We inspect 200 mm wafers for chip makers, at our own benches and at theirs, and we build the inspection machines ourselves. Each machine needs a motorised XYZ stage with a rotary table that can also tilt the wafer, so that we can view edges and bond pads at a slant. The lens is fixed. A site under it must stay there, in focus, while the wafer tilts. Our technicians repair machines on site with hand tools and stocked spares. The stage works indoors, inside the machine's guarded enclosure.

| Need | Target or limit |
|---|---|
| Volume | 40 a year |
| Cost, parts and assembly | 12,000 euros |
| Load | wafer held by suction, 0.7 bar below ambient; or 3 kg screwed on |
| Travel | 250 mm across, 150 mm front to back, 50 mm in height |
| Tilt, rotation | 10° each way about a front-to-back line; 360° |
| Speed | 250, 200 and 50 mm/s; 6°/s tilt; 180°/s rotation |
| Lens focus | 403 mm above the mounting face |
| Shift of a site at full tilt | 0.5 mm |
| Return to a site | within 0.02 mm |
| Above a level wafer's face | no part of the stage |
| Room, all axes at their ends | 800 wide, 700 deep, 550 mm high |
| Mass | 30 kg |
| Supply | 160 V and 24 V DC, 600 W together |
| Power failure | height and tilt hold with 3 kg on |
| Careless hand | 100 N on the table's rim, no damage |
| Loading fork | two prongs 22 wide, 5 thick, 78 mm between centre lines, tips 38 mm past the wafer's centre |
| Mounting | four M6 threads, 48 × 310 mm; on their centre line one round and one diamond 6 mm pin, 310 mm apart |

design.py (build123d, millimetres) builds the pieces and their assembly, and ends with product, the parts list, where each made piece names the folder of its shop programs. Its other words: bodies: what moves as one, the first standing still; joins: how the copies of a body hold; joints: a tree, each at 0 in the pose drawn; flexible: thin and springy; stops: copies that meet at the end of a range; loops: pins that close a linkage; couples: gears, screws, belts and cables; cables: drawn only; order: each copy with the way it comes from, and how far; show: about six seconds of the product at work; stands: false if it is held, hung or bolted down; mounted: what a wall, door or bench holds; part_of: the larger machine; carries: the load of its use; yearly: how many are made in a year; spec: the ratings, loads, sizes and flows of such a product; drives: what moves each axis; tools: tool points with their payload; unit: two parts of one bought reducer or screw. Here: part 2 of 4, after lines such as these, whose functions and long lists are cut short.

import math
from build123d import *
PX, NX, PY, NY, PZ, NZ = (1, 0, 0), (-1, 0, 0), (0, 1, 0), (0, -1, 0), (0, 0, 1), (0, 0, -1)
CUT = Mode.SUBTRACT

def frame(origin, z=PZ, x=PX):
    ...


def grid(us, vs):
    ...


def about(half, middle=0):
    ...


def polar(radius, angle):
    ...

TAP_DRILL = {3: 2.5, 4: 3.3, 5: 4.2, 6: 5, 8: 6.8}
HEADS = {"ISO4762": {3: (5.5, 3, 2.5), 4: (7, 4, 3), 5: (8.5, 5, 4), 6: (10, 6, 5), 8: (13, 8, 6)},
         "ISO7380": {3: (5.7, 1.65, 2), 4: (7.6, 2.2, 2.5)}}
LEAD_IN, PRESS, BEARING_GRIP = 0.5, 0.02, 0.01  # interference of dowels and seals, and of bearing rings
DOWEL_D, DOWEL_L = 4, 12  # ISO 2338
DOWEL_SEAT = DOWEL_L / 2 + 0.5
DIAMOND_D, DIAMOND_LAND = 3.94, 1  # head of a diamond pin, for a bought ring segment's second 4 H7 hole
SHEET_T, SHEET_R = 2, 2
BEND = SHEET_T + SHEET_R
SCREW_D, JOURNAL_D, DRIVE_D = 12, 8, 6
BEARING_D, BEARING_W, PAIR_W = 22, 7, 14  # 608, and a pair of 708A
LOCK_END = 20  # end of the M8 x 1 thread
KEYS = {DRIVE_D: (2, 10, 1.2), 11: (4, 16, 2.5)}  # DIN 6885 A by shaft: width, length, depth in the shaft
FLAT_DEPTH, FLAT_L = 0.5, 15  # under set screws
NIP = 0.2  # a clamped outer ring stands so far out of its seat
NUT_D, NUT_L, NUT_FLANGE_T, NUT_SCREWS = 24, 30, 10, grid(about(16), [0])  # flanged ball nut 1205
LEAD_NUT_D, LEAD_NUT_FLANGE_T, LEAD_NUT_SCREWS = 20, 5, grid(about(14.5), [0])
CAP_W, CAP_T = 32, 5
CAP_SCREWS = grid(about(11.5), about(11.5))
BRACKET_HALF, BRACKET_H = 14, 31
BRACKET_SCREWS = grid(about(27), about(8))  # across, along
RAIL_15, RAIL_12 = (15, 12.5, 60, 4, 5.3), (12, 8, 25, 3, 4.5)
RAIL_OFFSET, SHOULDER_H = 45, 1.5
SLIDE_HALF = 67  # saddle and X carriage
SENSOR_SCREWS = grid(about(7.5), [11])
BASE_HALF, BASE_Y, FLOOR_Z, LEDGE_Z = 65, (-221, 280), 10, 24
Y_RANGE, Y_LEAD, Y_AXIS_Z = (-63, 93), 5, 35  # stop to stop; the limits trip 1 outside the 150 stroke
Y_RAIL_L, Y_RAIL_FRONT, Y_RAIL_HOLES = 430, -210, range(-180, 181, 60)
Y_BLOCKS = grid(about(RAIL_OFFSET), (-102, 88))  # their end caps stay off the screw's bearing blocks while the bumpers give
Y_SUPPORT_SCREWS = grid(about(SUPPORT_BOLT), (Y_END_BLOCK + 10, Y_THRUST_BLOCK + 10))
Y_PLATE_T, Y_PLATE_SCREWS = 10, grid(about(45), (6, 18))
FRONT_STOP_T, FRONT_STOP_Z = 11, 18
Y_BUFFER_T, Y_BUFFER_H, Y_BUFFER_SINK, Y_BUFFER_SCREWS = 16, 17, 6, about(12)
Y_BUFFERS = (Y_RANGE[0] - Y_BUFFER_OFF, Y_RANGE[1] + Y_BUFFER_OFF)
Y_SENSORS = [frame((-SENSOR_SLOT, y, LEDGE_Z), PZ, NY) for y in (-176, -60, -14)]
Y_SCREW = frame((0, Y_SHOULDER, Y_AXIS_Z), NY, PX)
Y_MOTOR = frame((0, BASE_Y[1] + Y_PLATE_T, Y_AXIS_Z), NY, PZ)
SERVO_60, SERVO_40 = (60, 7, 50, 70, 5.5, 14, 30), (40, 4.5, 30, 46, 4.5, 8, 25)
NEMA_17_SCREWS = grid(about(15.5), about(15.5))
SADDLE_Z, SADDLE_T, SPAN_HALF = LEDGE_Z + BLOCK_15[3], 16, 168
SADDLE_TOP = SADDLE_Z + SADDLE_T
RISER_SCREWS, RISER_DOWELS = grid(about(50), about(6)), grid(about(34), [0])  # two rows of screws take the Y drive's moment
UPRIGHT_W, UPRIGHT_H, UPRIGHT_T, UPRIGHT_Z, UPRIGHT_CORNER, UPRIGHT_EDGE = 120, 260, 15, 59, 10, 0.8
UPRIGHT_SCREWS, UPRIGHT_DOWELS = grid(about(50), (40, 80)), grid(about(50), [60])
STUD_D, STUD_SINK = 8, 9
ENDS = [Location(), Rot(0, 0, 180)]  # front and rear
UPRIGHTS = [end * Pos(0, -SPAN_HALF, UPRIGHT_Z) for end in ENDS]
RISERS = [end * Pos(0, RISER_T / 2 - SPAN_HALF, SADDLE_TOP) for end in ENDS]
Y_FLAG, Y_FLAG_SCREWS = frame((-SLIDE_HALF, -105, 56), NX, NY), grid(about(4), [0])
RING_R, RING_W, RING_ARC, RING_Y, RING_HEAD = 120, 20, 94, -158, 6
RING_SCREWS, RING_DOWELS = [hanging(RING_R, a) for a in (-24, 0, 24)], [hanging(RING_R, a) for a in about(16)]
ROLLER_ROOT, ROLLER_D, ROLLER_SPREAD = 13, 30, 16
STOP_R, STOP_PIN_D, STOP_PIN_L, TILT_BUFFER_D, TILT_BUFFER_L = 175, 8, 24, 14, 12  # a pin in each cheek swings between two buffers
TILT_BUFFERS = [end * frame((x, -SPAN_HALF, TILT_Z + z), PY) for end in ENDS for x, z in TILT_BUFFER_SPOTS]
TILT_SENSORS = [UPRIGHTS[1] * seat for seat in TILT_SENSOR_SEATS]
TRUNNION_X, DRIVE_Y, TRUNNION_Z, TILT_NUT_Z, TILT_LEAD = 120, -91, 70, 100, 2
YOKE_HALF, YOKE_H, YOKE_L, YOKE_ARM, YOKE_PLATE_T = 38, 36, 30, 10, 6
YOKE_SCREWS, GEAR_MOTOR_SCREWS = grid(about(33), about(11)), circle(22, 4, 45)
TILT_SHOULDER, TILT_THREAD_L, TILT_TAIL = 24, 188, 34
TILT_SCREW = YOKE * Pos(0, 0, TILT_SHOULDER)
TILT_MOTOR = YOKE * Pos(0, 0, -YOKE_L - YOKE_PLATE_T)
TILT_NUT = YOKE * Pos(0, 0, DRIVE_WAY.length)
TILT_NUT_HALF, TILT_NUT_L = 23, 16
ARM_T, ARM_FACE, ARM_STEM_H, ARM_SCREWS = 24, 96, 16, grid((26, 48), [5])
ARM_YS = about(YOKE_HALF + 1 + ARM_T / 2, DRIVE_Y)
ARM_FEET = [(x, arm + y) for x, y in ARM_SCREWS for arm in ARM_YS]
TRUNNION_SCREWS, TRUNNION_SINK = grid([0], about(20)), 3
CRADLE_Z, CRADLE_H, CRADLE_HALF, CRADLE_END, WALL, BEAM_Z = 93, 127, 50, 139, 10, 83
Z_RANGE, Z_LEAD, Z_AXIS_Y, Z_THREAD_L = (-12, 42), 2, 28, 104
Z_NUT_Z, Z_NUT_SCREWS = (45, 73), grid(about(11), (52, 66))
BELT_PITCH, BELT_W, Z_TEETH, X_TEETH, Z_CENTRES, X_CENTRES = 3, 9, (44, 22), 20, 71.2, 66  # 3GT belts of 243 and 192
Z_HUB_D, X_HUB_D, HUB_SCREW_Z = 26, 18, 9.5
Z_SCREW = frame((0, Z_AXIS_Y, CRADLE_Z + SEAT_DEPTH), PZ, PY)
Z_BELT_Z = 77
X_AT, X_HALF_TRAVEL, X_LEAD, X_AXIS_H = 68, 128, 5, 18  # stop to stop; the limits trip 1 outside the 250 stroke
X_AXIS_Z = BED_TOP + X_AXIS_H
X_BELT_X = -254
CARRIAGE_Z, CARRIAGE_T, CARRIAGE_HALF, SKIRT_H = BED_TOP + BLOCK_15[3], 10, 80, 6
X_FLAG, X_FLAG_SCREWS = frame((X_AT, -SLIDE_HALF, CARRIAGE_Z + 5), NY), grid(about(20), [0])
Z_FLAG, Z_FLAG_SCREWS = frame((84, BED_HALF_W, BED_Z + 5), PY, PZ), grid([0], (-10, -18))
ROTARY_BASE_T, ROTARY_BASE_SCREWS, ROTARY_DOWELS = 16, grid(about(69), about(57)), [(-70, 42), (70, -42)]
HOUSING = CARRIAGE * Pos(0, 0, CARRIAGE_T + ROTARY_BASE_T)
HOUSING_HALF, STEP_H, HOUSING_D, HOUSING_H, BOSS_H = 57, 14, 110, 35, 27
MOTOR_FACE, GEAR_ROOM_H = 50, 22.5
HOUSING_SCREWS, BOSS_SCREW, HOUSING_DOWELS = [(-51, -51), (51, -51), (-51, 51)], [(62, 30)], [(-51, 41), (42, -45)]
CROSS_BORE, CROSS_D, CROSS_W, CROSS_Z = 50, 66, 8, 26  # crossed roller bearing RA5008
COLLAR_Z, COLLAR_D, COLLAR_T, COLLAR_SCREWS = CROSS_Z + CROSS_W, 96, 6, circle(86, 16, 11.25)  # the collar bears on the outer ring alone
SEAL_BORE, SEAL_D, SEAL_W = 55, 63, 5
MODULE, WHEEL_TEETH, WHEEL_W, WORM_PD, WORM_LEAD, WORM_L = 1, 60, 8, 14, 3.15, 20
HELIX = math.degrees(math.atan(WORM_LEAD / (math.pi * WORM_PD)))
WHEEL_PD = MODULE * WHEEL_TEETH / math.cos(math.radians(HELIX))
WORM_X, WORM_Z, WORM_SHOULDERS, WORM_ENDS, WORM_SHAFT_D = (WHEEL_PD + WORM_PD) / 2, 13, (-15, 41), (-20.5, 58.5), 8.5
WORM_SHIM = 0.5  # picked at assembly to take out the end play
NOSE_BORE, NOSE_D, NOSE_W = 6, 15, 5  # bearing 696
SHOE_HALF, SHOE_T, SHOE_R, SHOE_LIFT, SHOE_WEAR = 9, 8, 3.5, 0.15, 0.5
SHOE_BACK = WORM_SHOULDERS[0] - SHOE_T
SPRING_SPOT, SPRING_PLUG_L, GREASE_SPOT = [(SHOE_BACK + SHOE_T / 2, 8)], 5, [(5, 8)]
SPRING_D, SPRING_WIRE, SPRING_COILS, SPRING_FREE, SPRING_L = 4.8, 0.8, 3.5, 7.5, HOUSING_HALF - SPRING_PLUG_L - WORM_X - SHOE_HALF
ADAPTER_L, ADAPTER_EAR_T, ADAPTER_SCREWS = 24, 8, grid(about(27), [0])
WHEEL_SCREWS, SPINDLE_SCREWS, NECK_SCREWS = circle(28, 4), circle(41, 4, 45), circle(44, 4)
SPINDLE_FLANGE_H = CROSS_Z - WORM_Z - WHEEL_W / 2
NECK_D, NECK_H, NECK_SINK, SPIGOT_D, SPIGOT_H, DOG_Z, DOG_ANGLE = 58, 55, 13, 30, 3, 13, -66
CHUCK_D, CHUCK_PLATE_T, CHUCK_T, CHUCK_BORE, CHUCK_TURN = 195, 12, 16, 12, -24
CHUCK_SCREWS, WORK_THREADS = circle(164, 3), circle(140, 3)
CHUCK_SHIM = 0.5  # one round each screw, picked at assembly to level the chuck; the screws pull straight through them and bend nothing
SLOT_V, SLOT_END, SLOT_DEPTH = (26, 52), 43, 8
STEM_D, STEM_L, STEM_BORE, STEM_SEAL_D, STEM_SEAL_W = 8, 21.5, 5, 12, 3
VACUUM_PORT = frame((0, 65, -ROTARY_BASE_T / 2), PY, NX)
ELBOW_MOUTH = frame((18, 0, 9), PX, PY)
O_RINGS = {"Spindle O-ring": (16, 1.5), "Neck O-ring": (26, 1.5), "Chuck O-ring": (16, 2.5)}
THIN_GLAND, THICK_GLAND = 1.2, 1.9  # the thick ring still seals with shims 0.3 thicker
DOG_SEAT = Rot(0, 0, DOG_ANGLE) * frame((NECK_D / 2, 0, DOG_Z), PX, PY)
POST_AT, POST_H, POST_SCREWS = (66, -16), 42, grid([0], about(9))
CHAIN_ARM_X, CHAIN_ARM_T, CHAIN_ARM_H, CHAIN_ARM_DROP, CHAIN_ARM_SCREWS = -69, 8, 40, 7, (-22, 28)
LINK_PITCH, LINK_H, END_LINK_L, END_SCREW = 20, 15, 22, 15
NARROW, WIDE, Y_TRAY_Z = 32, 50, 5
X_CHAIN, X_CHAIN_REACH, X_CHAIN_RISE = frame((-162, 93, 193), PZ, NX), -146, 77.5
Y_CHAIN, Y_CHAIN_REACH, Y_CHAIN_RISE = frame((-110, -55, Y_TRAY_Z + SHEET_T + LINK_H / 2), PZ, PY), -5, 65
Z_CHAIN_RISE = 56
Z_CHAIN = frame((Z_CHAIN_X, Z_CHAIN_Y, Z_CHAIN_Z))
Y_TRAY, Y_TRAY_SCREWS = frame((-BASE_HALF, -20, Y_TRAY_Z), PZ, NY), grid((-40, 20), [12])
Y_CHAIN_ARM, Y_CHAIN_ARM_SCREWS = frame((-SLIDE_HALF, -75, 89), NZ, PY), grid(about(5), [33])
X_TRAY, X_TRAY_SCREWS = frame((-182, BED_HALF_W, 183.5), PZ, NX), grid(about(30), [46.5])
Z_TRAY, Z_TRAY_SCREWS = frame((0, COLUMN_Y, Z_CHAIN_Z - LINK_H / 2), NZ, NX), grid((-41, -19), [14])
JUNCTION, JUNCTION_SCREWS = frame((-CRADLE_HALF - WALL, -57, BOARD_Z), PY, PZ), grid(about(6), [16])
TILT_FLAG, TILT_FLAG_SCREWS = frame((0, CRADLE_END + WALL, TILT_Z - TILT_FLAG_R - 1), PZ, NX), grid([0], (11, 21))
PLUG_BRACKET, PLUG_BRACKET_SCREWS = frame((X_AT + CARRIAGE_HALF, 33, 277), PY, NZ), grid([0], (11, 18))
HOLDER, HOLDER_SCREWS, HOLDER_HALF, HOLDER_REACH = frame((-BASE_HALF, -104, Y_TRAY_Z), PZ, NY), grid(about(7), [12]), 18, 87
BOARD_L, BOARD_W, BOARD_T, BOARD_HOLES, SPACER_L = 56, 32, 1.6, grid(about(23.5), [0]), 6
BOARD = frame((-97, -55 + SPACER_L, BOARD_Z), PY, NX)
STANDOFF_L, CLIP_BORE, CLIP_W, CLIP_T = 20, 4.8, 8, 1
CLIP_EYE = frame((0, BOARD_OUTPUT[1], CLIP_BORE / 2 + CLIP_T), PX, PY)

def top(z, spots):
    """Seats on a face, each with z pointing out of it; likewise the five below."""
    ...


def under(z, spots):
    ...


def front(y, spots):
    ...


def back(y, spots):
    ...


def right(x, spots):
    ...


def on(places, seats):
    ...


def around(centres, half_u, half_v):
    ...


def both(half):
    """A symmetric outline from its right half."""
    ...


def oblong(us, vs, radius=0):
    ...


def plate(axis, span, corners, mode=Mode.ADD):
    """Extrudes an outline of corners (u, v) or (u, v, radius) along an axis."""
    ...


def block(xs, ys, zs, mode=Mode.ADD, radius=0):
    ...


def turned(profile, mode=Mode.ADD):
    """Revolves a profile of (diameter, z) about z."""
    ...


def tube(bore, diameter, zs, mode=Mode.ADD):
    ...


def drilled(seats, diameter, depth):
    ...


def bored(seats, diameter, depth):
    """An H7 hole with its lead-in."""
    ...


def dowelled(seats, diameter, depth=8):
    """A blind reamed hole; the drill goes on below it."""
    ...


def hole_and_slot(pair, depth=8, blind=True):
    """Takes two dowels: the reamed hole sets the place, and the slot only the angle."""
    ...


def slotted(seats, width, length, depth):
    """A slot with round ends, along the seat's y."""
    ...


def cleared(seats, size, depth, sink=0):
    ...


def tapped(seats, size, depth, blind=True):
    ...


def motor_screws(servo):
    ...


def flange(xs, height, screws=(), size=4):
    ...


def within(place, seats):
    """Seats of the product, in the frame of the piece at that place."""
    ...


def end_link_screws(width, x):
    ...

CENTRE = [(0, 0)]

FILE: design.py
# ---------------------------------------------------------------- rotary unit

def make_rotary_base():  # the top is z = 0
    with BuildPart() as part:
        block(about(CARRIAGE_HALF), about(65), (-ROTARY_BASE_T, 0))
        chamfer(part.edges().filter_by(Axis.Z), 3)
        block((8, 62), (MOTOR_FACE - 1, 80), (-10, 0), CUT, 4)  # room for the motor adapter
        plate("z", (-ROTARY_BASE_T, -4), both([(37, -59, 7), (37, -37, 5), (59, -37, 7), (59, 28, 7), (42, 28, 5), (42, 44, 7), (8, 44, 7), (8, -9, 7)]), CUT)  # lightening pocket
        bored(top(0, CENTRE), STEM_SEAL_D - PRESS, STEM_SEAL_W + LEAD_IN)  # vacuum way
        turned([(0, 0), (STEM_D + 1, 0), (STEM_D + 1, -12), (0, -13.6)], CUT)
        drilled([VACUUM_PORT], TAP_DRILL[8], 63)
        tapped([VACUUM_PORT], 8, 10, blind=False)
        cleared(top(0, ROTARY_BASE_SCREWS), 5, ROTARY_BASE_T, 5.4)
        tapped(top(0, HOUSING_SCREWS + BOSS_SCREW + grid([CHAIN_ARM_X], CHAIN_ARM_SCREWS)) + on(Pos(POST_AT), top(0, POST_SCREWS)), 4, 11)
        dowelled(top(0, HOUSING_DOWELS), DOWEL_D - PRESS)
        hole_and_slot(under(-ROTARY_BASE_T, ROTARY_DOWELS))
        tapped(within(HOUSING, on(PLUG_BRACKET, front(0, PLUG_BRACKET_SCREWS))), 3, 5)
    return part.part


def make_rotary_housing():
    worm, boss = [(WORM_X, WORM_Z)], [(69, 26), (69, MOTOR_FACE)]
    with BuildPart() as part:
        plate("z", (0, STEP_H), [(-HOUSING_HALF, HOUSING_HALF, 2), (-HOUSING_HALF, -HOUSING_HALF, 2), (HOUSING_HALF, -HOUSING_HALF, 2), (HOUSING_HALF, 14, 10), *boss,
                                 (-30, MOTOR_FACE, 10), (-40, HOUSING_HALF)])
        tube(0, HOUSING_D, (0, HOUSING_H))
        plate("z", (0, BOSS_H), [(0, 0), (HOUSING_D / 2, 0), (HOUSING_D / 2, 12, 10), *boss, (0, MOTOR_FACE)])
        block(about(24), (MOTOR_FACE, HOUSING_HALF), (0, HOUSING_H), CUT)  # the motor's face
        drilled(top(HOUSING_H, CENTRE), COLLAR_D + 0.1, HOUSING_H - COLLAR_Z + NIP)
        bored(top(COLLAR_Z - NIP, CENTRE), CROSS_D, CROSS_W - NIP)
        drilled(under(0, CENTRE), 61, CROSS_Z)
        drilled(under(0, CENTRE), 68, GEAR_ROOM_H)
        with BuildSketch() as pocket:
            SlotArc(CenterArc((0, 0), 44.5, 125, 180, mode=Mode.PRIVATE), 13)  # lightening pocket
        extrude(pocket.sketch, GEAR_ROOM_H, mode=CUT)
        block((WORM_X - SHOE_HALF - SHOE_WEAR, WORM_X + SHOE_HALF + SHOE_LIFT), (SHOE_BACK, WORM_SHOULDERS[0] + 4), (0, GEAR_ROOM_H), CUT, SHOE_R)
        bored(back(MOTOR_FACE, worm), 19, MOTOR_FACE - WORM_SHOULDERS[1] + WORM_SHIM)  # bearing 626
        drilled(back(MOTOR_FACE, worm), 17.5, MOTOR_FACE - WORM_SHOULDERS[0])
        for spot, size in ((SPRING_SPOT, 6), (GREASE_SPOT, 4)):
            tapped(right(HOUSING_HALF, spot), size, 7.5, blind=False)
            drilled(right(HOUSING_HALF, spot), TAP_DRILL[size], 15)
        cleared(top(STEP_H, HOUSING_SCREWS), 4, STEP_H, 5)
        cleared(top(BOSS_H, BOSS_SCREW), 4, BOSS_H, BOSS_H - STEP_H + 5)
        hole_and_slot(under(0, HOUSING_DOWELS))
        tapped(top(COLLAR_Z - NIP, COLLAR_SCREWS), 3, 7)
        tapped(on(Pos(WORM_X, 0, WORM_Z), back(MOTOR_FACE, ADAPTER_SCREWS)), 4, 10)
    return part.part


def make_worm_shoe():  # the worm is y, and its shoulder y = 0
    with BuildPart() as part:
        plate("z", (-WORM_Z, GEAR_ROOM_H - 0.05 - WORM_Z), both([(SHOE_HALF, -SHOE_T, SHOE_R), (SHOE_HALF, 0)]))
        bored(back(0, CENTRE), NOSE_D, NOSE_W)  # bearing 696; its outer ring slides in
        drilled(back(0, CENTRE), 10, SHOE_T)
    return part.part


def make_worm_spring():
    with BuildPart() as part:
        tube(SPRING_D - 2 * SPRING_WIRE, SPRING_D, (0, SPRING_L))
    return part.part


COLLAR_OUTSIDE = [(COLLAR_D - 1, COLLAR_T), (COLLAR_D, COLLAR_T - 0.5), (COLLAR_D, 0)]
COLLAR_INSIDE = [(SEAL_D + 1, COLLAR_T), (SEAL_D - PRESS, COLLAR_T - 0.5), (SEAL_D - PRESS, COLLAR_T - SEAL_W), (60, COLLAR_T - SEAL_W), (60, 0)]


def make_collar():
    with BuildPart() as part:
        turned(COLLAR_OUTSIDE + COLLAR_INSIDE[::-1])
        cleared(top(COLLAR_T, COLLAR_SCREWS), 3, COLLAR_T, 3)
    return part.part


SPINDLE_H = SPINDLE_FLANGE_H + CROSS_W - 0.2
SPINDLE_OUTSIDE = [(CROSS_BORE - 1, SPINDLE_H), (CROSS_BORE, SPINDLE_H - 0.5), (CROSS_BORE, SPINDLE_FLANGE_H), (55, SPINDLE_FLANGE_H), (55, 0), (15.98, 0), (15.98, -4.5), (15, -5),
                   (STEM_D, -5), (STEM_D, 0.8 - STEM_L), (STEM_D - 0.8, -STEM_L)]
SPINDLE_INSIDE = [(21, SPINDLE_H), (20, SPINDLE_H - 0.5), (20, SPINDLE_H - 5), (11, SPINDLE_H - 5), (11, 0), (STEM_BORE, -1.1), (STEM_BORE, -STEM_L)]


def make_spindle():
    with BuildPart() as part:
        turned(SPINDLE_OUTSIDE + SPINDLE_INSIDE[::-1])
        tapped(top(SPINDLE_H, SPINDLE_SCREWS), 5, 10)
        tapped(under(0, WHEEL_SCREWS), 4, 9.5)
    return part.part


WHEEL_OUTSIDE = [(WHEEL_PD + 2 * MODULE, 0), (WHEEL_PD + 2 * MODULE, -WHEEL_W)]
WHEEL_INSIDE = [(17, 0), (16, -0.5), (16, -WHEEL_W)]


def make_worm_wheel():  # hobbed straight through; running in on the hard worm beds a throat into each flank
    pitch_r, pressure = WHEEL_PD / 2, math.radians(20)
    radii = (pitch_r - 1.25 * MODULE, pitch_r, pitch_r + MODULE)

    def half_gap(r):
        roll = math.acos(pitch_r * math.cos(pressure) / r)
        return math.degrees(math.pi / (2 * WHEEL_TEETH) + math.tan(roll) - roll - math.tan(pressure) + pressure)

    twist = math.degrees(WHEEL_W * math.tan(math.radians(HELIX)) / pitch_r)
    with BuildPart() as part:
        for z, turn in ((-WHEEL_W, -twist / 2), (0, twist / 2)):
            with BuildSketch(Plane.XY.offset(z)):
                with BuildLine():
                    for k in range(WHEEL_TEETH):
                        gap = turn + k * 360 / WHEEL_TEETH
                        falling = [polar(r, gap - half_gap(r)) for r in reversed(radii)]
                        rising = [polar(r, gap + half_gap(r)) for r in radii]
                        ThreePointArc(*falling)
                        Line(falling[-1], rising[0])
                        ThreePointArc(*rising)
                        Line(rising[-1], polar(radii[-1], gap + 360 / WHEEL_TEETH - half_gap(radii[-1])))
                make_face()
        loft(ruled=True)
        bored(top(0, CENTRE), 16, WHEEL_W)
        cleared(top(0, WHEEL_SCREWS), 4, WHEEL_W)
    return part.part


WORM_OD, WORM_ROOT = WORM_PD + 2 * MODULE, WORM_PD - 2.5 * MODULE
WORM_JOURNAL_D = NOSE_BORE + BEARING_GRIP / 2  # k5, ground, at both ends
WORM_RELIEF_D, WORM_RELIEFS = 5.7, ((WORM_SHOULDERS[0] - 0.9, WORM_SHOULDERS[0]), (WORM_SHOULDERS[1], WORM_SHOULDERS[1] + 0.9))
WORM_GROOVE = 0.67  # at the root
WORM_PROFILE = [(5, WORM_ENDS[1]), (WORM_JOURNAL_D, WORM_ENDS[1] - 0.5), (WORM_JOURNAL_D, WORM_SHOULDERS[1]), (WORM_SHAFT_D, WORM_SHOULDERS[1]), (WORM_SHAFT_D, WORM_L / 2),
                (WORM_ROOT - 0.5, WORM_L / 2), (WORM_OD, WORM_L / 2 - 1.5), (WORM_OD, 1.5 - WORM_L / 2), (WORM_ROOT - 0.5, -WORM_L / 2),
                (WORM_SHAFT_D, -WORM_L / 2), (WORM_SHAFT_D, WORM_SHOULDERS[0]), (WORM_JOURNAL_D, WORM_SHOULDERS[0]), (WORM_JOURNAL_D, WORM_ENDS[0] + 0.5), (5, WORM_ENDS[0])]


def make_worm():  # case-hardened and polished; it runs in EP gear grease NLGI 1, topped up at the grease plug
    wide = WORM_GROOVE / 2 + (WORM_OD + 0.4 - WORM_ROOT) / 2 * math.tan(math.radians(20))
    with BuildPart() as groove:
        with BuildLine() as path:
            Helix(WORM_LEAD, WORM_LEAD, WORM_PD / 2)
        with BuildSketch(Plane.XZ):
            Polygon((WORM_ROOT / 2, -WORM_GROOVE / 2), (WORM_OD / 2 + 0.2, -wide), (WORM_OD / 2 + 0.2, wide), (WORM_ROOT / 2, WORM_GROOVE / 2), align=None)
        sweep(path=path.line, is_frenet=True)
    with BuildPart() as part:
        turned([(0, WORM_ENDS[1]), *WORM_PROFILE, (0, WORM_ENDS[0])])
        for zs in WORM_RELIEFS:
            tube(WORM_RELIEF_D, WORM_SHAFT_D, zs, CUT)
        for k in range(-4, 4):
            with Locations((0, 0, k * WORM_LEAD)):
                add(groove.part, mode=CUT)
    return part.part


def make_motor_adapter():  # the worm is z
    with BuildPart() as part:
        block(about(21), about(21), (0, ADAPTER_L))
        plate("z", (0, ADAPTER_EAR_T), both([(21, -21), (21, -12, 6), (32, -12), (32, 12), (21, 12, 6), (21, 21)]))
        tube(0, 18.97, (WORM_SHOULDERS[1] + 6 + WORM_SHIM - MOTOR_FACE, 0))  # holds the worm's bearing
        bored(top(ADAPTER_L, CENTRE), 22, ADAPTER_L - 1.5)  # NEMA 17 pilot
        drilled(top(ADAPTER_L, CENTRE), 16, ADAPTER_L + 3)
        cleared(under(0, NEMA_17_SCREWS), 3, ADAPTER_L, 8)
        cleared(under(0, ADAPTER_SCREWS), 4, ADAPTER_EAR_T)
        drilled(front(-21, [(-5, 4.5)]), 4.5, 15)  # reaches the coupling's clamp screw
    return part.part


NECK_OUTSIDE = [(SPIGOT_D - 1, NECK_H + SPIGOT_H), (SPIGOT_D - 0.02, NECK_H + SPIGOT_H - LEAD_IN), (SPIGOT_D - 0.02, NECK_H), (NECK_D, NECK_H), (NECK_D, 7), (SEAL_BORE, 7),
                (SEAL_BORE, 1), (SEAL_BORE - 0.8, 0), (19.98, 0), (19.98, -3.5), (19, -4)]
NECK_INSIDE = [(CHUCK_BORE, NECK_H + SPIGOT_H), (CHUCK_BORE, -4)]


def make_neck():
    with BuildPart() as part:
        turned(NECK_OUTSIDE + NECK_INSIDE[::-1])
        cleared(top(NECK_H, SPINDLE_SCREWS), 5, NECK_H, NECK_SINK)
        tapped(top(NECK_H, NECK_SCREWS), 5, 11)
        tapped([DOG_SEAT], 3, 7)
    return part.part


CHUCK_PLATE_H = CHUCK_PLATE_T + SPIGOT_H
GLAND_FLOOR = CHUCK_PLATE_H + CHUCK_SHIM - THICK_GLAND
CHUCK_PLATE_OUTSIDE = [(SPIGOT_D - 1, CHUCK_PLATE_H), (SPIGOT_D - 0.02, CHUCK_PLATE_H - LEAD_IN), (SPIGOT_D - 0.02, CHUCK_PLATE_T),
                       (CHUCK_D - 1, CHUCK_PLATE_T), (CHUCK_D, CHUCK_PLATE_T - 0.5), (CHUCK_D, 1), (CHUCK_D - 2, 0)]
CHUCK_PLATE_INSIDE = [(21, CHUCK_PLATE_H), (21, GLAND_FLOOR), (CHUCK_BORE, GLAND_FLOOR),
                      (CHUCK_BORE, SPIGOT_H + THIN_GLAND), (SPIGOT_D, SPIGOT_H + THIN_GLAND), (SPIGOT_D, 0.5), (SPIGOT_D + 1, 0)]
SECTOR_DEPTH = 9


def make_chuck_plate():
    with BuildPart() as part:
        turned(CHUCK_PLATE_OUTSIDE + CHUCK_PLATE_INSIDE[::-1])
        with BuildSketch(Plane.XY.offset(CHUCK_PLATE_T)) as sectors:  # they leave a rim, and a full arm to each of the chuck's seats
            Circle(CHUCK_D / 2 - 6)
            Circle(NECK_D / 2 + 3, mode=CUT)
            with PolarLocations(CHUCK_D / 4, len(CHUCK_SCREWS)):
                Rectangle(CHUCK_D / 2, 28, mode=CUT)
            fillet(sectors.vertices(), 10)
        extrude(sectors.sketch, -SECTOR_DEPTH, mode=CUT)
        cleared(top(CHUCK_PLATE_T, NECK_SCREWS), 5, CHUCK_PLATE_T, 5.4)
        tapped(top(CHUCK_PLATE_T, CHUCK_SCREWS), 6, CHUCK_PLATE_T, blind=False)
    return part.part


CHUCK_OUTSIDE = [(CHUCK_D - 2, CHUCK_T), (CHUCK_D, CHUCK_T - 1), (CHUCK_D, 0.5), (CHUCK_D - 1, 0)]
CHUCK_INSIDE = [(CHUCK_BORE, CHUCK_T), (CHUCK_BORE, SPIGOT_H), (SPIGOT_D, SPIGOT_H), (SPIGOT_D, LEAD_IN), (SPIGOT_D + 1, 0)]


def make_chuck():  # the wafer's face is fine-turned last, flat within 0.01
    with BuildPart() as part:
        turned(CHUCK_OUTSIDE + CHUCK_INSIDE[::-1])
        for vs in (SLOT_V, (-SLOT_V[1], -SLOT_V[0])):
            block((-CHUCK_D, SLOT_END), vs, (CHUCK_T - SLOT_DEPTH, CHUCK_T), CUT, 3.5)  # for the transfer fork
        cleared(top(CHUCK_T, CHUCK_SCREWS), 6, CHUCK_T, 10)
        tapped(top(CHUCK_T, WORK_THREADS), 6, CHUCK_T, blind=False)
    return part.part


def make_home_post():
    with BuildPart() as part:
        block(about(7), about(14.5), (0, POST_H))
        cleared(top(POST_H, POST_SCREWS), 4, POST_H, 10)
        tapped(top(POST_H, CENTRE), 3, 9)
    return part.part


CHAIN_ARM_END = on(Pos(0, X_CHAIN.position.Y), under(-CHAIN_ARM_DROP, end_link_screws(NARROW, 0)))


def make_chain_arm():
    with BuildPart() as part:
        plate("x", about(10), [(-33, 0), (72, 0, 5), (72, -CHAIN_ARM_DROP), (109, -CHAIN_ARM_DROP), (109, CHAIN_ARM_T), (-5, CHAIN_ARM_T, 7), (-5, CHAIN_ARM_H), (-33, CHAIN_ARM_H)])
        cleared(top(CHAIN_ARM_H, [(0, CHAIN_ARM_SCREWS[0])]), 4, CHAIN_ARM_H, 3)
        cleared(top(CHAIN_ARM_T, [(0, CHAIN_ARM_SCREWS[1])]), 4, CHAIN_ARM_T)
        tapped(CHAIN_ARM_END, 3, 7)
    return part.part


# ---------------------------------------------------------------- sheet pieces and board

SHEET = (0, SHEET_T)


def flat_flag(outline, screws):
    with BuildPart() as part:
        plate("z", SHEET, outline)
        cleared(top(SHEET_T, screws), 3, SHEET_T)
    return part.part


def make_x_flag():
    return flat_flag(both([(65, -23, 1), (65, -16, 1), (36, -5, 1), (36, 5, 1)]), X_FLAG_SCREWS)


def make_y_flag():  # its blade hangs ahead of its screws, which lie between those of a guide block
    return flat_flag([(10, -26, 1), (10, 6, 1), (-9, 6, 1), (-9, -10, 1), (0, -18, 1), (0, -26, 1)], Y_FLAG_SCREWS)


def make_lift_flag():  # an angle, so that a knock doesn't bend it
    with BuildPart() as part:
        plate("z", SHEET, [(5, -BEND), (-92, -BEND), (-92, -18, 1), (-78, -18, 1), (-78, -10, 1), (-16, -10, 1), (-4, -23, 1), (5, -23, 1)])
        flange((-92, 5), 10)
        cleared(top(SHEET_T, Z_FLAG_SCREWS), 3, SHEET_T)
    return part.part


def leg(xs, length):
    plate("z", SHEET, [(xs[0], -BEND), (xs[0], -length, 2), (xs[1], -length, 2), (xs[1], -BEND)])


def fixed_end_screws(chain, width, z):
    return on(chain, top(z - LINK_H / 2, end_link_screws(width, -END_SCREW)))


def make_tilt_flag():
    with BuildPart() as part:
        leg(about(5), 13)
        flange(about(5), 26, TILT_FLAG_SCREWS, 3)
    return part.part


def make_y_chain_tray():
    with BuildPart() as part:
        leg(about(60), 72)
        flange(about(60), 18, Y_TRAY_SCREWS, 4)
        cleared(within(Y_TRAY, fixed_end_screws(Y_CHAIN, WIDE, 0)), 3, SHEET_T)
    return part.part


def make_y_chain_bracket():
    with BuildPart() as part:
        leg((-17, 11), 68)
        flange((-17, 11), 40, Y_CHAIN_ARM_SCREWS, 4)
        cleared(on(Pos(0, Y_CHAIN.position.X + SLIDE_HALF), top(SHEET_T, end_link_screws(WIDE, 0))), 3, SHEET_T)
    return part.part


def make_x_chain_tray():
    with BuildPart() as part:
        leg(about(44), 38)
        flange(about(44), 52, X_TRAY_SCREWS, 4)
        cleared(within(X_TRAY, fixed_end_screws(X_CHAIN, NARROW, 0)), 3, SHEET_T)
    return part.part


def make_lift_chain_tray():
    with BuildPart() as part:
        plate("z", SHEET, [(-48, -BEND), (-48, -7), (-62, -7), (-62, -BEND, 1), (-82, -BEND, 1), (-82, -30, 2), (-12, -30, 2), (-12, -BEND)])
        flange((-48, -12), 21, Z_TRAY_SCREWS, 4)
        cleared(within(Z_TRAY, fixed_end_screws(Z_CHAIN, NARROW, 0)), 3, SHEET_T)
    return part.part


def make_junction_plate():
    with BuildPart() as part:
        plate("z", SHEET, both([(13, -BEND), (13, -7), (23, -7, 2), (23, -67, 2)]))
        flange(about(13), 24, JUNCTION_SCREWS, 4)
        cleared(within(JUNCTION, on(BOARD, top(-SPACER_L, BOARD_HOLES))), 3, SHEET_T)
    return part.part


PLUG_SPOT = [(-11, -19)]


def make_plug_bracket():
    with BuildPart() as part:
        leg((-18, 6), 28)
        flange((-18, 6), 23, PLUG_BRACKET_SCREWS, 3)
        cleared(top(SHEET_T, PLUG_SPOT), 3, SHEET_T)
    return part.part


def make_harness_holder():  # a tie through its two slots takes the pull of all leads that leave the base
    with BuildPart() as part:
        leg(about(HOLDER_HALF), HOLDER_REACH + 9)
        for x in about(12):
            block(about(3, x), about(2.8, -HOLDER_REACH), SHEET, CUT, 1)
        flange(about(HOLDER_HALF), 18, HOLDER_SCREWS, 4)
    return part.part


def make_junction_board():
    with BuildPart() as part:
        block(about(BOARD_L / 2), about(BOARD_W / 2), (0, BOARD_T))
        drilled(top(BOARD_T, BOARD_HOLES), 3.2, BOARD_T)
    return part.part


# ---------------------------------------------------------------- bought parts

def hex_socket(z, across, depth):
    with BuildSketch(Plane.XY.offset(z)) as socket:
        RegularPolygon(across / 2, 6, major_radius=False)
    extrude(socket.sketch, -depth, mode=CUT)


def make_screw(standard, size, length):
    with BuildPart() as part:
        if standard == "ISO4026":
            tube(0, size, (-length, 0))
            hex_socket(0, size / 2, size / 2)
        else:
            across, high, key = HEADS[standard][size]
            crown = [(across, 0.9 * high), (0.9 * across, high)] if standard == "ISO4762" else [(across, 0.2 * high), (0.55 * across, high)]
            turned([(0, -length), (size, -length), (size, 0), (across, 0), *crown, (0, high)])
            hex_socket(high, key, 0.55 * high)
    return part.part

def make_ring(bore, diameter, width):
    """A washer, spacer, seal, dowel or bearing ring."""
    with BuildPart() as part:
        tube(bore, diameter, (0, width))
    return part.part


def make_diamond_pin():  # the shank is pressed in below z = 0; the head bears on two lands, which face along y
    half, tip = DOWEL_L / 2, DIAMOND_D / 2
    waist = DIAMOND_LAND / 2 + tip * math.tan(math.radians(30))
    with BuildPart() as part:
        turned([(0, 0), (DIAMOND_D, 0), (DIAMOND_D, half - 2 * LEAD_IN), (DIAMOND_D - 2 * LEAD_IN, half), (0, half)])
        plate("z", (0, half), both([(DIAMOND_LAND / 2, -tip), (waist, 0), (DIAMOND_LAND / 2, tip)]), Mode.INTERSECT)
        tube(0, DOWEL_D, (-half, 0))
    return part.part


def make_bearing(bore, split, diameter, width):
    """Inner and outer ring; the outer one carries the shields."""
    rim = diameter - 0.2 * (diameter - bore)
    with BuildPart() as outer:
        turned([(split + 0.2, 0.3), (rim, 0.3), (rim, 0), (diameter, 0), (diameter, width), (rim, width), (rim, width - 0.3), (split + 0.2, width - 0.3)])
    return make_ring(bore, split, width), outer.part


def make_hex_nut(size, across, height):
    with BuildPart() as part:
        with BuildSketch():
            RegularPolygon(across / 2, 6, major_radius=False)
            Circle(size / 2, mode=CUT)
        extrude(amount=height)
    return part.part


def make_circlip():  # DIN 471, 8 x 0.8
    with BuildPart() as part:
        tube(7.6, 10.6, (0, 0.8))
        block(about(3), (4, 7), (0, 0.8), radius=1)
        block(about(0.5), (0, 8), (0, 0.8), CUT)
    return part.part


def make_rail(sizes, length, holes):
    width, height, _, size, sink = sizes
    half = width / 2
    with BuildPart() as part:
        plate("x", about(length / 2), both([(half, 0), (half, 0.4 * height), (half - 1.2, 0.5 * height), (half - 1.2, 0.65 * height), (half, 0.75 * height), (half, height)]))
        cleared(top(height, grid(holes, [0])), size, height, sink)
    return part.part


def make_guide_block(sizes, rail):
    width, length, low, high, along, across, depth = sizes
    half, height = rail[0] / 2 + 0.05, rail[1]
    with BuildPart() as part:
        block(about(length / 2 - 6), about(width / 2), (low, high))
        block(about(length / 2), about(width / 2 - 0.5), (low, high - 0.6))  # end caps with wipers
        plate("x", about(length / 2), both([(half, 0), (half, 0.4 * height), (half - 1.2, 0.5 * height), (half - 1.2, 0.65 * height), (half, 0.75 * height), (half, height + 0.05)]), CUT)
        tapped(top(high, grid(about(along / 2), about(across / 2))), rail[3], depth, blind=False)
    return part.part


def keyway(diameter, z):
    """For a parallel key on a shaft's -y side."""
    width, length, depth = KEYS[diameter]
    slotted(front(-diameter / 2, [(0, z)]), width, length, depth)


def flats(diameter, zs):
    """For two set screws, on a shaft's -x and +y sides."""
    block((-diameter, FLAT_DEPTH - diameter / 2), about(diameter), zs, CUT)
    block(about(diameter), (diameter / 2 - FLAT_DEPTH, diameter), zs, CUT)


def make_key(diameter):  # as it lies in its shaft
    width, length, depth = KEYS[diameter]
    with BuildPart() as part:
        with BuildSketch(Plane.XZ.offset(diameter / 2 - depth)):
            SlotOverall(length, width, rotation=90)
        extrude(amount=width)
    return part.part


def over_key(diameter):
    """From a shaft's axis to the top of its key."""
    width, _, depth = KEYS[diameter]
    return diameter / 2 - depth + width


def make_feed_screw(length, lead, drive_end, tail=0, circlip=False, key_at=None, flatted=False):
    end = -LOCK_END - drive_end
    profile = [(0, end), (DRIVE_D, end), (DRIVE_D, -LOCK_END), (JOURNAL_D, -LOCK_END), (JOURNAL_D, 0), (SCREW_D, 0)]
    for z in range(lead + 2, length - lead, lead):
        profile += [(SCREW_D, z - 0.3 * lead), (SCREW_D - 0.4 * lead, z), (SCREW_D, z + 0.3 * lead)]
    profile += [(SCREW_D, length), *([(JOURNAL_D, length), (JOURNAL_D, length + tail)] if tail else []), (0, length + tail)]
    with BuildPart() as part:
        turned(profile)
        if circlip:
            tube(7.6, 9, (length + BEARING_W, length + BEARING_W + 0.9), CUT)
        if key_at:
            keyway(DRIVE_D, key_at)
        if flatted:
            flats(DRIVE_D, (end, end + FLAT_L))
    return part.part


def make_flange_nut(diameter, rim, holes):
    """The flange (across, over its flats, thick) bears on z = 0."""
    across, flats, thick = rim
    with BuildPart() as part:
        tube(0, across, (0, thick))
        block(about(across), about(flats / 2), (0, thick), Mode.INTERSECT)
        tube(0, diameter - 0.03, (-NUT_L, 0))
        drilled(top(thick, CENTRE), SCREW_D + 0.1, NUT_L + thick)
        cleared(top(thick, holes), 4, thick)  # only the holes in use
    return part.part


def make_coupling(diameter, length, bores):
    """Two slit clamp hubs and the flexing middle; the first bore lies toward -z."""
    half, hub = length / 2, 0.35 * length
    with BuildPart() as part:
        turned([(bores[0], -half), (diameter, -half), (diameter, hub - half), (diameter - 2, hub - half), (diameter - 2, half - hub), (diameter, half - hub),
                (diameter, half), (bores[1], half), (bores[1], half - hub), (max(bores) + 1, half - hub), (max(bores) + 1, hub - half), (bores[0], hub - half)])
        for zs in ((-half, hub - half), (half - hub, half)):
            block((0, diameter), about(0.4), zs, CUT)
            drilled(front(-diameter / 2, [(0.35 * diameter, sum(zs) / 2)]), 0.2 * diameter, 0.35 * diameter)  # its clamp screw's recess
    return part.part


def pulley_d(teeth):
    return teeth * BELT_PITCH / math.pi - 0.76


def set_screw_seats(radius, hub_d, keyed):
    """One screw on the key, or one on each of two flats."""
    seat = right(radius, [(0, HUB_SCREW_Z if hub_d else 0)])
    return seat if keyed else seat + on(Rot(0, 0, 90), seat)


def make_pulley(teeth, bore, hub_d=0, keyed=False):
    """The belt runs at z = 0; a pulley with a hub has flanges."""
    with BuildPart() as part:
        with BuildSketch():
            Circle(pulley_d(teeth) / 2)
            with PolarLocations(pulley_d(teeth) / 2 - 0.2, teeth):
                Circle(0.85, mode=CUT)
        extrude(amount=5, both=True)
        if hub_d:
            tube(0, pulley_d(teeth) + 4, (-6, -5))
            tube(0, pulley_d(teeth) + 4, (5, 6))
            tube(0, hub_d, (6, 13))
        drilled(top(13, CENTRE), bore, 19)
        if keyed:
            block((0, over_key(bore) + 0.2), about(KEYS[bore][0] / 2), (-6, 13), CUT)
        tapped(set_screw_seats(30, hub_d, keyed), 4, 30, blind=False)
    return part.part


def make_belt(teeth, centres):
    radii = [pulley_d(n) / 2 for n in teeth]
    angle = math.degrees(math.acos((radii[0] - radii[1]) / centres))
    with BuildPart() as part:
        with BuildSketch():
            for back_t, mode in ((1.3, Mode.ADD), (0, CUT)):
                a, b = radii[0] + back_t, radii[1] + back_t
                (ax, ay), (bx, by) = polar(a, angle), polar(b, angle)
                with BuildLine():
                    ThreePointArc((ax, ay), (-a, 0), (ax, -ay))
                    Line((ax, -ay), (centres + bx, -by))
                    ThreePointArc((centres + bx, -by), (centres + b, 0), (centres + bx, by))
                    Line((centres + bx, by), (ax, ay))
                make_face(mode=mode)
        extrude(amount=BELT_W / 2, both=True)
    return part.part


def motor_plugs(size, length):
    """The mouths of a motor's power and encoder plugs, on its +y side."""
    return [frame((0, size / 2 + 12, -0.45 * length), PY), frame((0, size / 2 + 10, 9 - length), PY)]


def motor_sockets(size, length):
    for mouth in motor_plugs(size, length):
        plate("y", (size / 2 - 4, mouth.position.Y), oblong(about(9), about(7, mouth.position.Z), 2))


def make_servo(sizes, length):
    size, flange_t, pilot, _, hole, shaft, _ = sizes
    half, flat = size / 2, 0.17 * size
    with BuildPart() as part:
        block(about(half), about(half), (-flange_t, 0), radius=2)
        plate("z", (20 - length, -flange_t), both([(flat, -half), (half, -flat), (half, flat), (flat, half)]))
        tube(0, size - 4, (-length, 20 - length))  # encoder cover
        tube(0, pilot - 0.03, (0, 2.5))
        motor_sockets(size, length)
        drilled(top(0, motor_screws(sizes)), hole, flange_t)
        drilled(top(2.5, CENTRE), shaft + 0.1, 23)
    return part.part


def make_motor_shaft(diameter, length, key_at=None, flatted=False):
    with BuildPart() as part:
        turned([(0, -20), (diameter, -20), (diameter, length - 0.5), (diameter - 1, length), (0, length)])
        if key_at:
            keyway(diameter, key_at)
        if flatted:
            flats(diameter, (length - FLAT_L - 3, length))
    return part.part


Y_MOTOR_L, Z_MOTOR_L, X_MOTOR_L, STEPPER_L, GEAR_MOTOR_L = 72, 105, 95, 62, 80


def make_stepper():  # NEMA 17
    with BuildPart() as part:
        block(about(21), about(21), (14 - STEPPER_L, 0))
        chamfer(part.edges().filter_by(Axis.Z), 4)
        block(about(17), about(19), (-STEPPER_L, 14 - STEPPER_L), radius=5)  # encoder
        tube(0, 21.97, (0, 2))
        motor_sockets(42, STEPPER_L)
        tapped(top(0, NEMA_17_SCREWS), 3, 5, blind=False)
        drilled(top(2, CENTRE), 5.1, 22.5)
    return part.part


def make_gear_motor():
    with BuildPart() as part:
        turned([(0, 2), (13.97, 2), (13.97, 0), (28, 0), (28, -26), (27, -26), (27, -68), (25, -69), (25, 4 - GEAR_MOTOR_L), (17, -GEAR_MOTOR_L), (0, -GEAR_MOTOR_L)])
        block(about(8), (-22, -9), (-40, -7), radius=2)  # terminal cover
        tapped(top(0, GEAR_MOTOR_SCREWS), 3, 5, blind=False)
        drilled(top(2, CENTRE), 6.1, 22.5)
    return part.part


def make_ring_segment():  # the tilt axis is z, and the segment hangs toward -y
    inner, outer, vee = RING_R - RING_W / 2, RING_R + RING_W / 2, RING_HEAD / 2
    keel = -RING_Y - CRADLE_END - WALL
    with BuildPart() as part:
        with BuildSketch(Plane.XZ.rotated((0, 0, -90 - RING_ARC / 2))):
            Polygon((inner, 0), (inner + vee, vee), (outer - vee, vee), (outer, 0), (outer - vee, -vee), (RING_R + 6, -vee), (RING_R + 6, -keel),
                    (RING_R - 6, -keel), (RING_R - 6, -vee), (inner + vee, -vee), align=None)
        revolve(axis=Axis.Z, revolution_arc=RING_ARC)
        tapped(under(-keel, RING_SCREWS), 4, 9, blind=False)
        bored(under(-keel, RING_DOWELS), DOWEL_D, DOWEL_SEAT)
    return part.part


def make_vee_roller():
    mid, root = -SPAN_HALF - RING_Y, 2 * ROLLER_ROOT - 0.04
    lip = (ROLLER_D - root) / 2
    with BuildPart() as part:
        turned([(0, 14), (8, 14), (8, 6), (STUD_D - 0.01, 6), (STUD_D - 0.01, 0), (14, 0), (14, mid + 6), (ROLLER_D - 4, mid + 6), (ROLLER_D, mid + 4), (ROLLER_D, mid + lip), (root, mid),
                (ROLLER_D, mid - lip), (ROLLER_D, mid - 4), (ROLLER_D - 4, mid - 6), (19, mid - 6), (19, mid - 5), (13, mid - 5), (13, mid - 7), (0, mid - 7)])
        hex_socket(14, 4, 3)
    return part.part


def make_o_ring(name):
    bore, cord = O_RINGS[name]
    with BuildPart() as part:
        Torus((bore + cord) / 2, cord / 2)
    return part.part


def make_vacuum_elbow():
    with BuildPart() as part:
        turned([(0, -8), (8, -8), (8, 0), (12, 0), (12, 3), (10.5, 3), (10.5, 15), (0, 15)])
        hex_socket(15, 4, 2.5)
        with Locations(ELBOW_MOUTH):
            Cylinder(4.5, ELBOW_MOUTH.position.X, align=(Align.CENTER, Align.CENTER, Align.MAX))
        drilled(under(-8, CENTRE), 5, 19.5)
        drilled([ELBOW_MOUTH], 4, ELBOW_MOUTH.position.X)
    return part.part


def make_stop_collar():
    with BuildPart() as part:
        tube(JOURNAL_D, 22, (0, 12))
        tapped(right(11, [(0, 6)]), 4, 11, blind=False)
    return part.part


def make_buffer(length, diameter=8, stud=3):
    with BuildPart() as part:
        turned([(0, -2 * stud), (stud, -2 * stud), (stud, 0), (diameter, 0), (diameter, length - 1), (diameter - 1.5, length), (0, length)])
    return part.part


def make_photo_sensor():  # the flag passes along x
    with BuildPart() as part:
        block(about(11), (7.5, 14.5), (0, 2), radius=2)
        block(about(3.5), (-9.5, 8), (0, 4))
        block(about(3.5), about(5.5), (0, 12))
        block(about(3.5), about(2.5), (4.5, 12), CUT)
        drilled(top(2, SENSOR_SCREWS), 3.2, 2)
    return part.part


def make_home_sensor():
    with BuildPart() as part:
        block((-35, 5), about(4), (0, 7), radius=1)
        cleared(top(7, CENTRE), 3, 7)
    return part.part


def make_sensor_socket():
    with BuildPart() as part:
        block((-11, 9), (-10, 16), (-14, 0), radius=2)
        cleared(top(0, CENTRE), 3, 14)
    return part.part


def make_link(width, fork=True, tongue=True):
    """A chain link from its fork's hole at x = 0 to its tongue's pin; the chain bends toward +z. End links lack one of the two."""
    half, edge, reach = width / 2, LINK_H / 2, LINK_H / 2 + 0.3
    body = (reach if fork else LINK_PITCH - END_LINK_L, LINK_PITCH - reach if tongue else END_LINK_L)
    with BuildPart() as part:
        block(body, (half - 3, half), about(edge))
        if fork:
            plate("y", (half - 1.4, half), [(reach, -edge), (reach, edge), (-edge, edge, edge - 0.01), (-edge, -edge, edge - 0.01)])
            drilled(back(half, CENTRE), 5.3, 1.4)
        if tongue:
            plate("y", (half - 3, half - 1.6), [(body[1], edge), (body[1], -edge), (LINK_PITCH + edge, -edge, edge - 0.01), (LINK_PITCH + edge, edge, edge - 0.01)])
            with Locations(frame((LINK_PITCH, half - 0.8, 0), PY)):
                Cylinder(2.5, 1.6)
        if fork and tongue:
            for xs, zs in (((1.5, LINK_PITCH - 1.5), (-edge, 1.5 - edge)), ((4.5, LINK_PITCH - 4.5), (edge - 1.5, edge))):
                block(xs, (0, half - 3.2), zs)
                block(body, (0, half), zs)
        else:
            block(body, (0, half), (-edge, 2 - edge))
            block(about(1.5, body[1] - 1.5 if fork else body[0] + 1.5), (0, half), (edge - 2.3, edge))
        mirror(about=Plane.XZ)
        if not tongue:
            cleared(under(-edge, end_link_screws(width, END_SCREW)), 3, 2)
        if not fork:
            cleared(under(-edge, end_link_screws(width, LINK_PITCH - END_SCREW)), 3, 2)
    return part.part


def make_cable_tie(width, depth, head_at):
    with BuildPart() as part:
        block(about(width / 2 + 1.2), about(depth / 2 + 1.2), about(2.5), radius=4.2)
        block(about(width / 2), about(depth / 2), about(2.5), CUT, 3)
        block((-width / 2 - 5, -width / 2 - 0.5), about(3.5, head_at), about(3.5))
    return part.part


def make_cable_clip():  # a P-clip with its two tabs shut; the cable runs along x
    with BuildPart() as part:
        block(about(CLIP_W / 2), (CLIP_EYE.position.Y, CLIP_W / 2), (0, 2 * CLIP_T))
        with Locations(CLIP_EYE):
            Cylinder(CLIP_BORE / 2 + CLIP_T, CLIP_W)
            Cylinder(CLIP_BORE / 2, CLIP_W, mode=CUT)
        cleared(top(2 * CLIP_T, CENTRE), 3, 2 * CLIP_T)
    return part.part


def make_plug(width, depth, length):
    """A keyed plug; its cables enter at z = 0."""
    with BuildPart() as part:
        block(about(width / 2), about(depth / 2), (0, length - 6), radius=2)
        block(about(width / 2 - 1.5), about(depth / 2 - 1.5), (length - 6, length), radius=1)
        block(about(1), (0, depth / 2), (length - 6, length))
        block(about(width / 2 - depth / 2 + 1.5), about(1.5), (0, 2), CUT)
    return part.part


def make_d_sub():  # DE shell
    with BuildPart() as part:
        plate("y", about(7.5), both([(6, 0), (7, 14), (15.5, 24), (15.5, 32)]))
        plate("z", (32, 38), both([(7.5, -4, 2), (9, 4, 2)]))
    return part.part


def make_round_plug():  # M12
    with BuildPart() as part:
        turned([(0, 0), (7, 0), (11, 8), (11, 22), (12, 22), (12, 32), (8, 32), (8, 38), (0, 38)])
    return part.part


# ---------------------------------------------------------------- drag chains

def crossing(rising, low, high):
    for _ in range(36):
        middle = (low + high) / 2
        low, high = (middle, high) if rising(middle) < 0 else (low, middle)
    return middle


def chain_bends(links, tightest, reach, rise):
    """The angle at each pin of a chain with a straight lower run, a tight loop and an evenly bowed upper run."""
    def headings(start, bow):
        return [max(0, min((k + 1 - start) * tightest, 180 - bow * (links - k))) for k in range(links)]

    def end(start, bow, axis):
        return sum(polar(LINK_PITCH, heading)[axis] for heading in headings(start, bow))

    def loop_start(bow):
        return crossing(lambda start: end(start, bow, 0) - reach, 0, links)

    bow = crossing(lambda b: end(loop_start(b), b, 1) - rise, 0, 12)
    turns = [0, *headings(loop_start(bow), bow), 180]
    return [b - a for a, b in zip(turns, turns[1:])]


X_CHAIN_BEND, Y_CHAIN_BEND, Z_CHAIN_BEND = 50, 37, 55


def x_chain_bends(x):
    return chain_bends(17, X_CHAIN_BEND, X_CHAIN_REACH - x, X_CHAIN_RISE)


def y_chain_bends(y):
    return chain_bends(12, Y_CHAIN_BEND, Y_CHAIN_REACH + y, Y_CHAIN_RISE)


def z_chain_bends(z):
    """The lift's short chain opens from its tightest loop toward an even half circle."""
    tight = (0, 0, 90 - Z_CHAIN_BEND, Z_CHAIN_BEND)

    def bends(share):
        return [angle + share * (90 / len(tight) - angle) for angle in tight + tight[::-1]]

    def rise(share):
        return sum(polar(LINK_PITCH, sum(bends(share)[:k]))[1] for k in range(1, 2 * len(tight)))

    return bends(crossing(lambda share: rise(share) - Z_CHAIN_RISE - z, 0, 1))


class Chain:
    """Where the links of one chain lie, from its fixed end link to its moving one, and the body of each."""

    def __init__(self, name, start, bends, tightest, fixed, moving):
        self.name, self.bends, self.tightest = name, bends, tightest
        self.places = [start * Pos(-LINK_PITCH, 0, 0)]
        for angle in bends:
            self.places.append(self.places[-1] * Pos(LINK_PITCH, 0, 0) * Rot(0, -angle, 0))
        links = range(1, len(bends))
        self.bodies = [fixed, *[f"{name} link {k}" for k in links], moving]
        self.copies = [f"{name} fixed end-1", *[f"{name} link-{k}" for k in links], f"{name} moving end-1"]

    def lane(self, across, up):
        """A cable's way through the chain."""
        stations = [LINK_PITCH - END_LINK_L, *[LINK_PITCH / 2] * (len(self.bends) - 1), END_LINK_L]
        return [[body, point(place, x, across, up), way(place, PX)] for body, place, x in zip(self.bodies, self.places, stations)]

    def pins(self):
        return [{"at": point(place), "axis": way(place, NY)} for place in self.places[1:]]

    def joints(self):
        return [{"name": f"{self.name} pin {k + 1}", "type": "hinge", "on": self.bodies[k], "moves": self.bodies[k + 1], **pin,
                 "range": [-3 * bool(k) - self.bends[k], self.tightest + 3 - self.bends[k]], "limp": True} for k, pin in enumerate(self.pins()[:-1])]

    def rolled(self, bends, free):
        return {f"{self.name} pin {k + 1}": round(bends[k] - self.bends[k], 3) for k in range(len(bends) - 1) if k + 1 not in free}


def point(place, x=0, y=0, z=0):
    return [round(c, 3) for c in (place * Pos(x, y, z)).position]


def way(place, local=PZ):
    return [round(c, 6) for c in (place * Pos(local)).position - place.position]


Y_LINKS = Chain("Y chain", Y_CHAIN, y_chain_bends(0), Y_CHAIN_BEND, "base", "saddle")
Z_LINKS = Chain("Lift chain", Z_CHAIN, z_chain_bends(0), Z_CHAIN_BEND, "cradle", "bed")
X_LINKS = Chain("X chain", X_CHAIN, x_chain_bends(0), X_CHAIN_BEND, "bed", "carriage")
CHAINS = (Y_LINKS, Z_LINKS, X_LINKS)


# ---------------------------------------------------------------- places of nuts, pulleys and screws

Y_NUT = frame((0, BRACKET_HALF, Y_AXIS_Z), PY)
X_NUT = frame((X_AT - BRACKET_HALF, 0, X_AXIS_Z), NX, PY)
Z_NUT = frame((0, Z_AXIS_Y, CRADLE_Z + Z_NUT_Z[0]), NZ, PY)
Z_PULLEYS = [frame((0, Z_AXIS_Y + y, Z_BELT_Z)) for y in (0, Z_CENTRES)]
X_PULLEYS = [frame((X_BELT_X, 0, X_AXIS_Z), NX, NY), frame((X_BELT_X, 0, X_AXIS_Z - X_CENTRES), PX, NY)]
Z_KEYS_AT = (Z_BELT_Z - Z_SCREW.position.Z, 20)  # along the screw, and along the motor's shaft
SHOE = HOUSING * Pos(WORM_X, WORM_SHOULDERS[0], WORM_Z)
Y_BUFFER_PLACES = [Pos(0, y, FLOOR_Z) * end for y, end in zip(Y_BUFFERS, ENDS)]
STOP_COLLAR = TILT_SCREW * Pos(0, 0, TILT_THREAD_L) * Rot(0, 0, 180)
HOME_POST = HOUSING * Pos(POST_AT)
HOME_SENSOR = HOME_POST * frame((0, 0, POST_H), PZ, (*POST_AT, 0))
CHAIN_ARM = HOUSING * Pos(CHAIN_ARM_X, 0, 0)
SENSOR_SOCKET = PLUG_BRACKET * Pos(PLUG_SPOT[0])
PAIR, LOCKNUT, CAP = Pos(0, 0, -PAIR_W), Pos(0, 0, -PAIR_W - 4), Pos(0, 0, -PAIR_W - CAP_T)
CAP_SEATS, NUT_SEATS, SENSOR_SEATS = under(-PAIR_W - CAP_T, CAP_SCREWS), top(NUT_FLANGE_T, NUT_SCREWS), top(2, SENSOR_SCREWS)
CAP_HEAD, BUTTON, SET = "ISO4762", "ISO7380", "ISO4026"


def flange_seats(bracket, spots):
    return on(bracket, front(-SHEET_T, spots))


def moving_end_screws(chain, width):
    return on(chain.places[-1], top(2 - LINK_H / 2, end_link_screws(width, END_SCREW)))


def servo_seats(place, servo):
    return on(place, under(-servo[1], motor_screws(servo)))


# body: {name: (standard, size, length, seats)}
SCREWS_OF = {
    "base": {
        "Y rail screw": (CAP_HEAD, 4, 16, top(LEDGE_Z + RAIL_15[1] - RAIL_15[4], grid(about(RAIL_OFFSET), Y_RAIL_HOLES))),
        "Y support screw": (CAP_HEAD, 8, 35, top(Y_AXIS_Z + 1, Y_SUPPORT_SCREWS)),
        "Y cap screw": (CAP_HEAD, 3, 12, on(Y_SCREW, CAP_SEATS)),
        "Y plate screw": (CAP_HEAD, 5, 20, back(BASE_Y[1] + Y_PLATE_T, Y_PLATE_SCREWS)),
        "Y motor screw": (CAP_HEAD, 5, 16, servo_seats(Y_MOTOR, SERVO_60)),
        "Front stop screw": (BUTTON, 4, 20, front(BASE_Y[0], grid(about(RAIL_OFFSET), [FRONT_STOP_Z]))),
        "Y buffer screw": (CAP_HEAD, 6, 20, top(FLOOR_Z + Y_BUFFER_H - Y_BUFFER_SINK, grid(Y_BUFFER_SCREWS, Y_BUFFERS))),
        "Y sensor screw": (BUTTON, 3, 8, on(Y_SENSORS, SENSOR_SEATS)),
        "Y tray screw": (BUTTON, 4, 10, flange_seats(Y_TRAY, Y_TRAY_SCREWS)),
        "Holder screw": (BUTTON, 4, 10, flange_seats(HOLDER, HOLDER_SCREWS)),
        "Y chain foot screw": (BUTTON, 3, 8, fixed_end_screws(Y_CHAIN, WIDE, 2))},
    "saddle": {
        "Y nut screw": (CAP_HEAD, 4, 16, on(Y_NUT, NUT_SEATS)),
        "Saddle screw": (CAP_HEAD, 4, 16, top(SADDLE_TOP - 5, around(Y_BLOCKS, 13, 13) + BRACKET_SCREWS)),
        "Riser screw": (CAP_HEAD, 6, 30, on(RISERS, under(-SADDLE_T, RISER_SCREWS))),
        "Upright screw": (CAP_HEAD, 5, 20, on(UPRIGHTS, front(5.4 - UPRIGHT_T, UPRIGHT_SCREWS))),
        "Arm screw": (CAP_HEAD, 5, 30, top(SADDLE_TOP + ARM_STEM_H, ARM_FEET)),
        "Tilt buffer screw": (CAP_HEAD, 5, 20, on(TILT_BUFFERS, top(TILT_BUFFER_L, CENTRE))),
        "Trunnion screw": (CAP_HEAD, 5, 40, right(TRUNNION_X + 4, grid(ARM_YS, [TRUNNION_Z + z for _, z in TRUNNION_SCREWS]))),
        "Y flag screw": (BUTTON, 3, 8, on(Y_FLAG, top(SHEET_T, Y_FLAG_SCREWS))),
        "Tilt sensor screw": (BUTTON, 3, 8, on(TILT_SENSORS, SENSOR_SEATS)),
        "Y bracket screw": (BUTTON, 4, 10, flange_seats(Y_CHAIN_ARM, Y_CHAIN_ARM_SCREWS)),
        "Y chain head screw": (BUTTON, 3, 8, moving_end_screws(Y_LINKS, WIDE))},
    "yoke": {
        "Tilt cap screw": (CAP_HEAD, 3, 12, on(TILT_SCREW, CAP_SEATS)),
        "Yoke screw": (CAP_HEAD, 4, 16, on(TILT_MOTOR, under(0, YOKE_SCREWS))),
        "Tilt motor screw": (CAP_HEAD, 3, 10, on(TILT_MOTOR, top(YOKE_PLATE_T, GEAR_MOTOR_SCREWS)))},
    "tilt screw": {"Collar set screw": (SET, 4, 8, on(STOP_COLLAR, right(JOURNAL_D / 2 + 8, [(0, 6)])))},
    "tilt nut": {"Tilt nut screw": (CAP_HEAD, 4, 12, on(TILT_NUT, top(TILT_NUT_L + LEAD_NUT_FLANGE_T, LEAD_NUT_SCREWS)))},
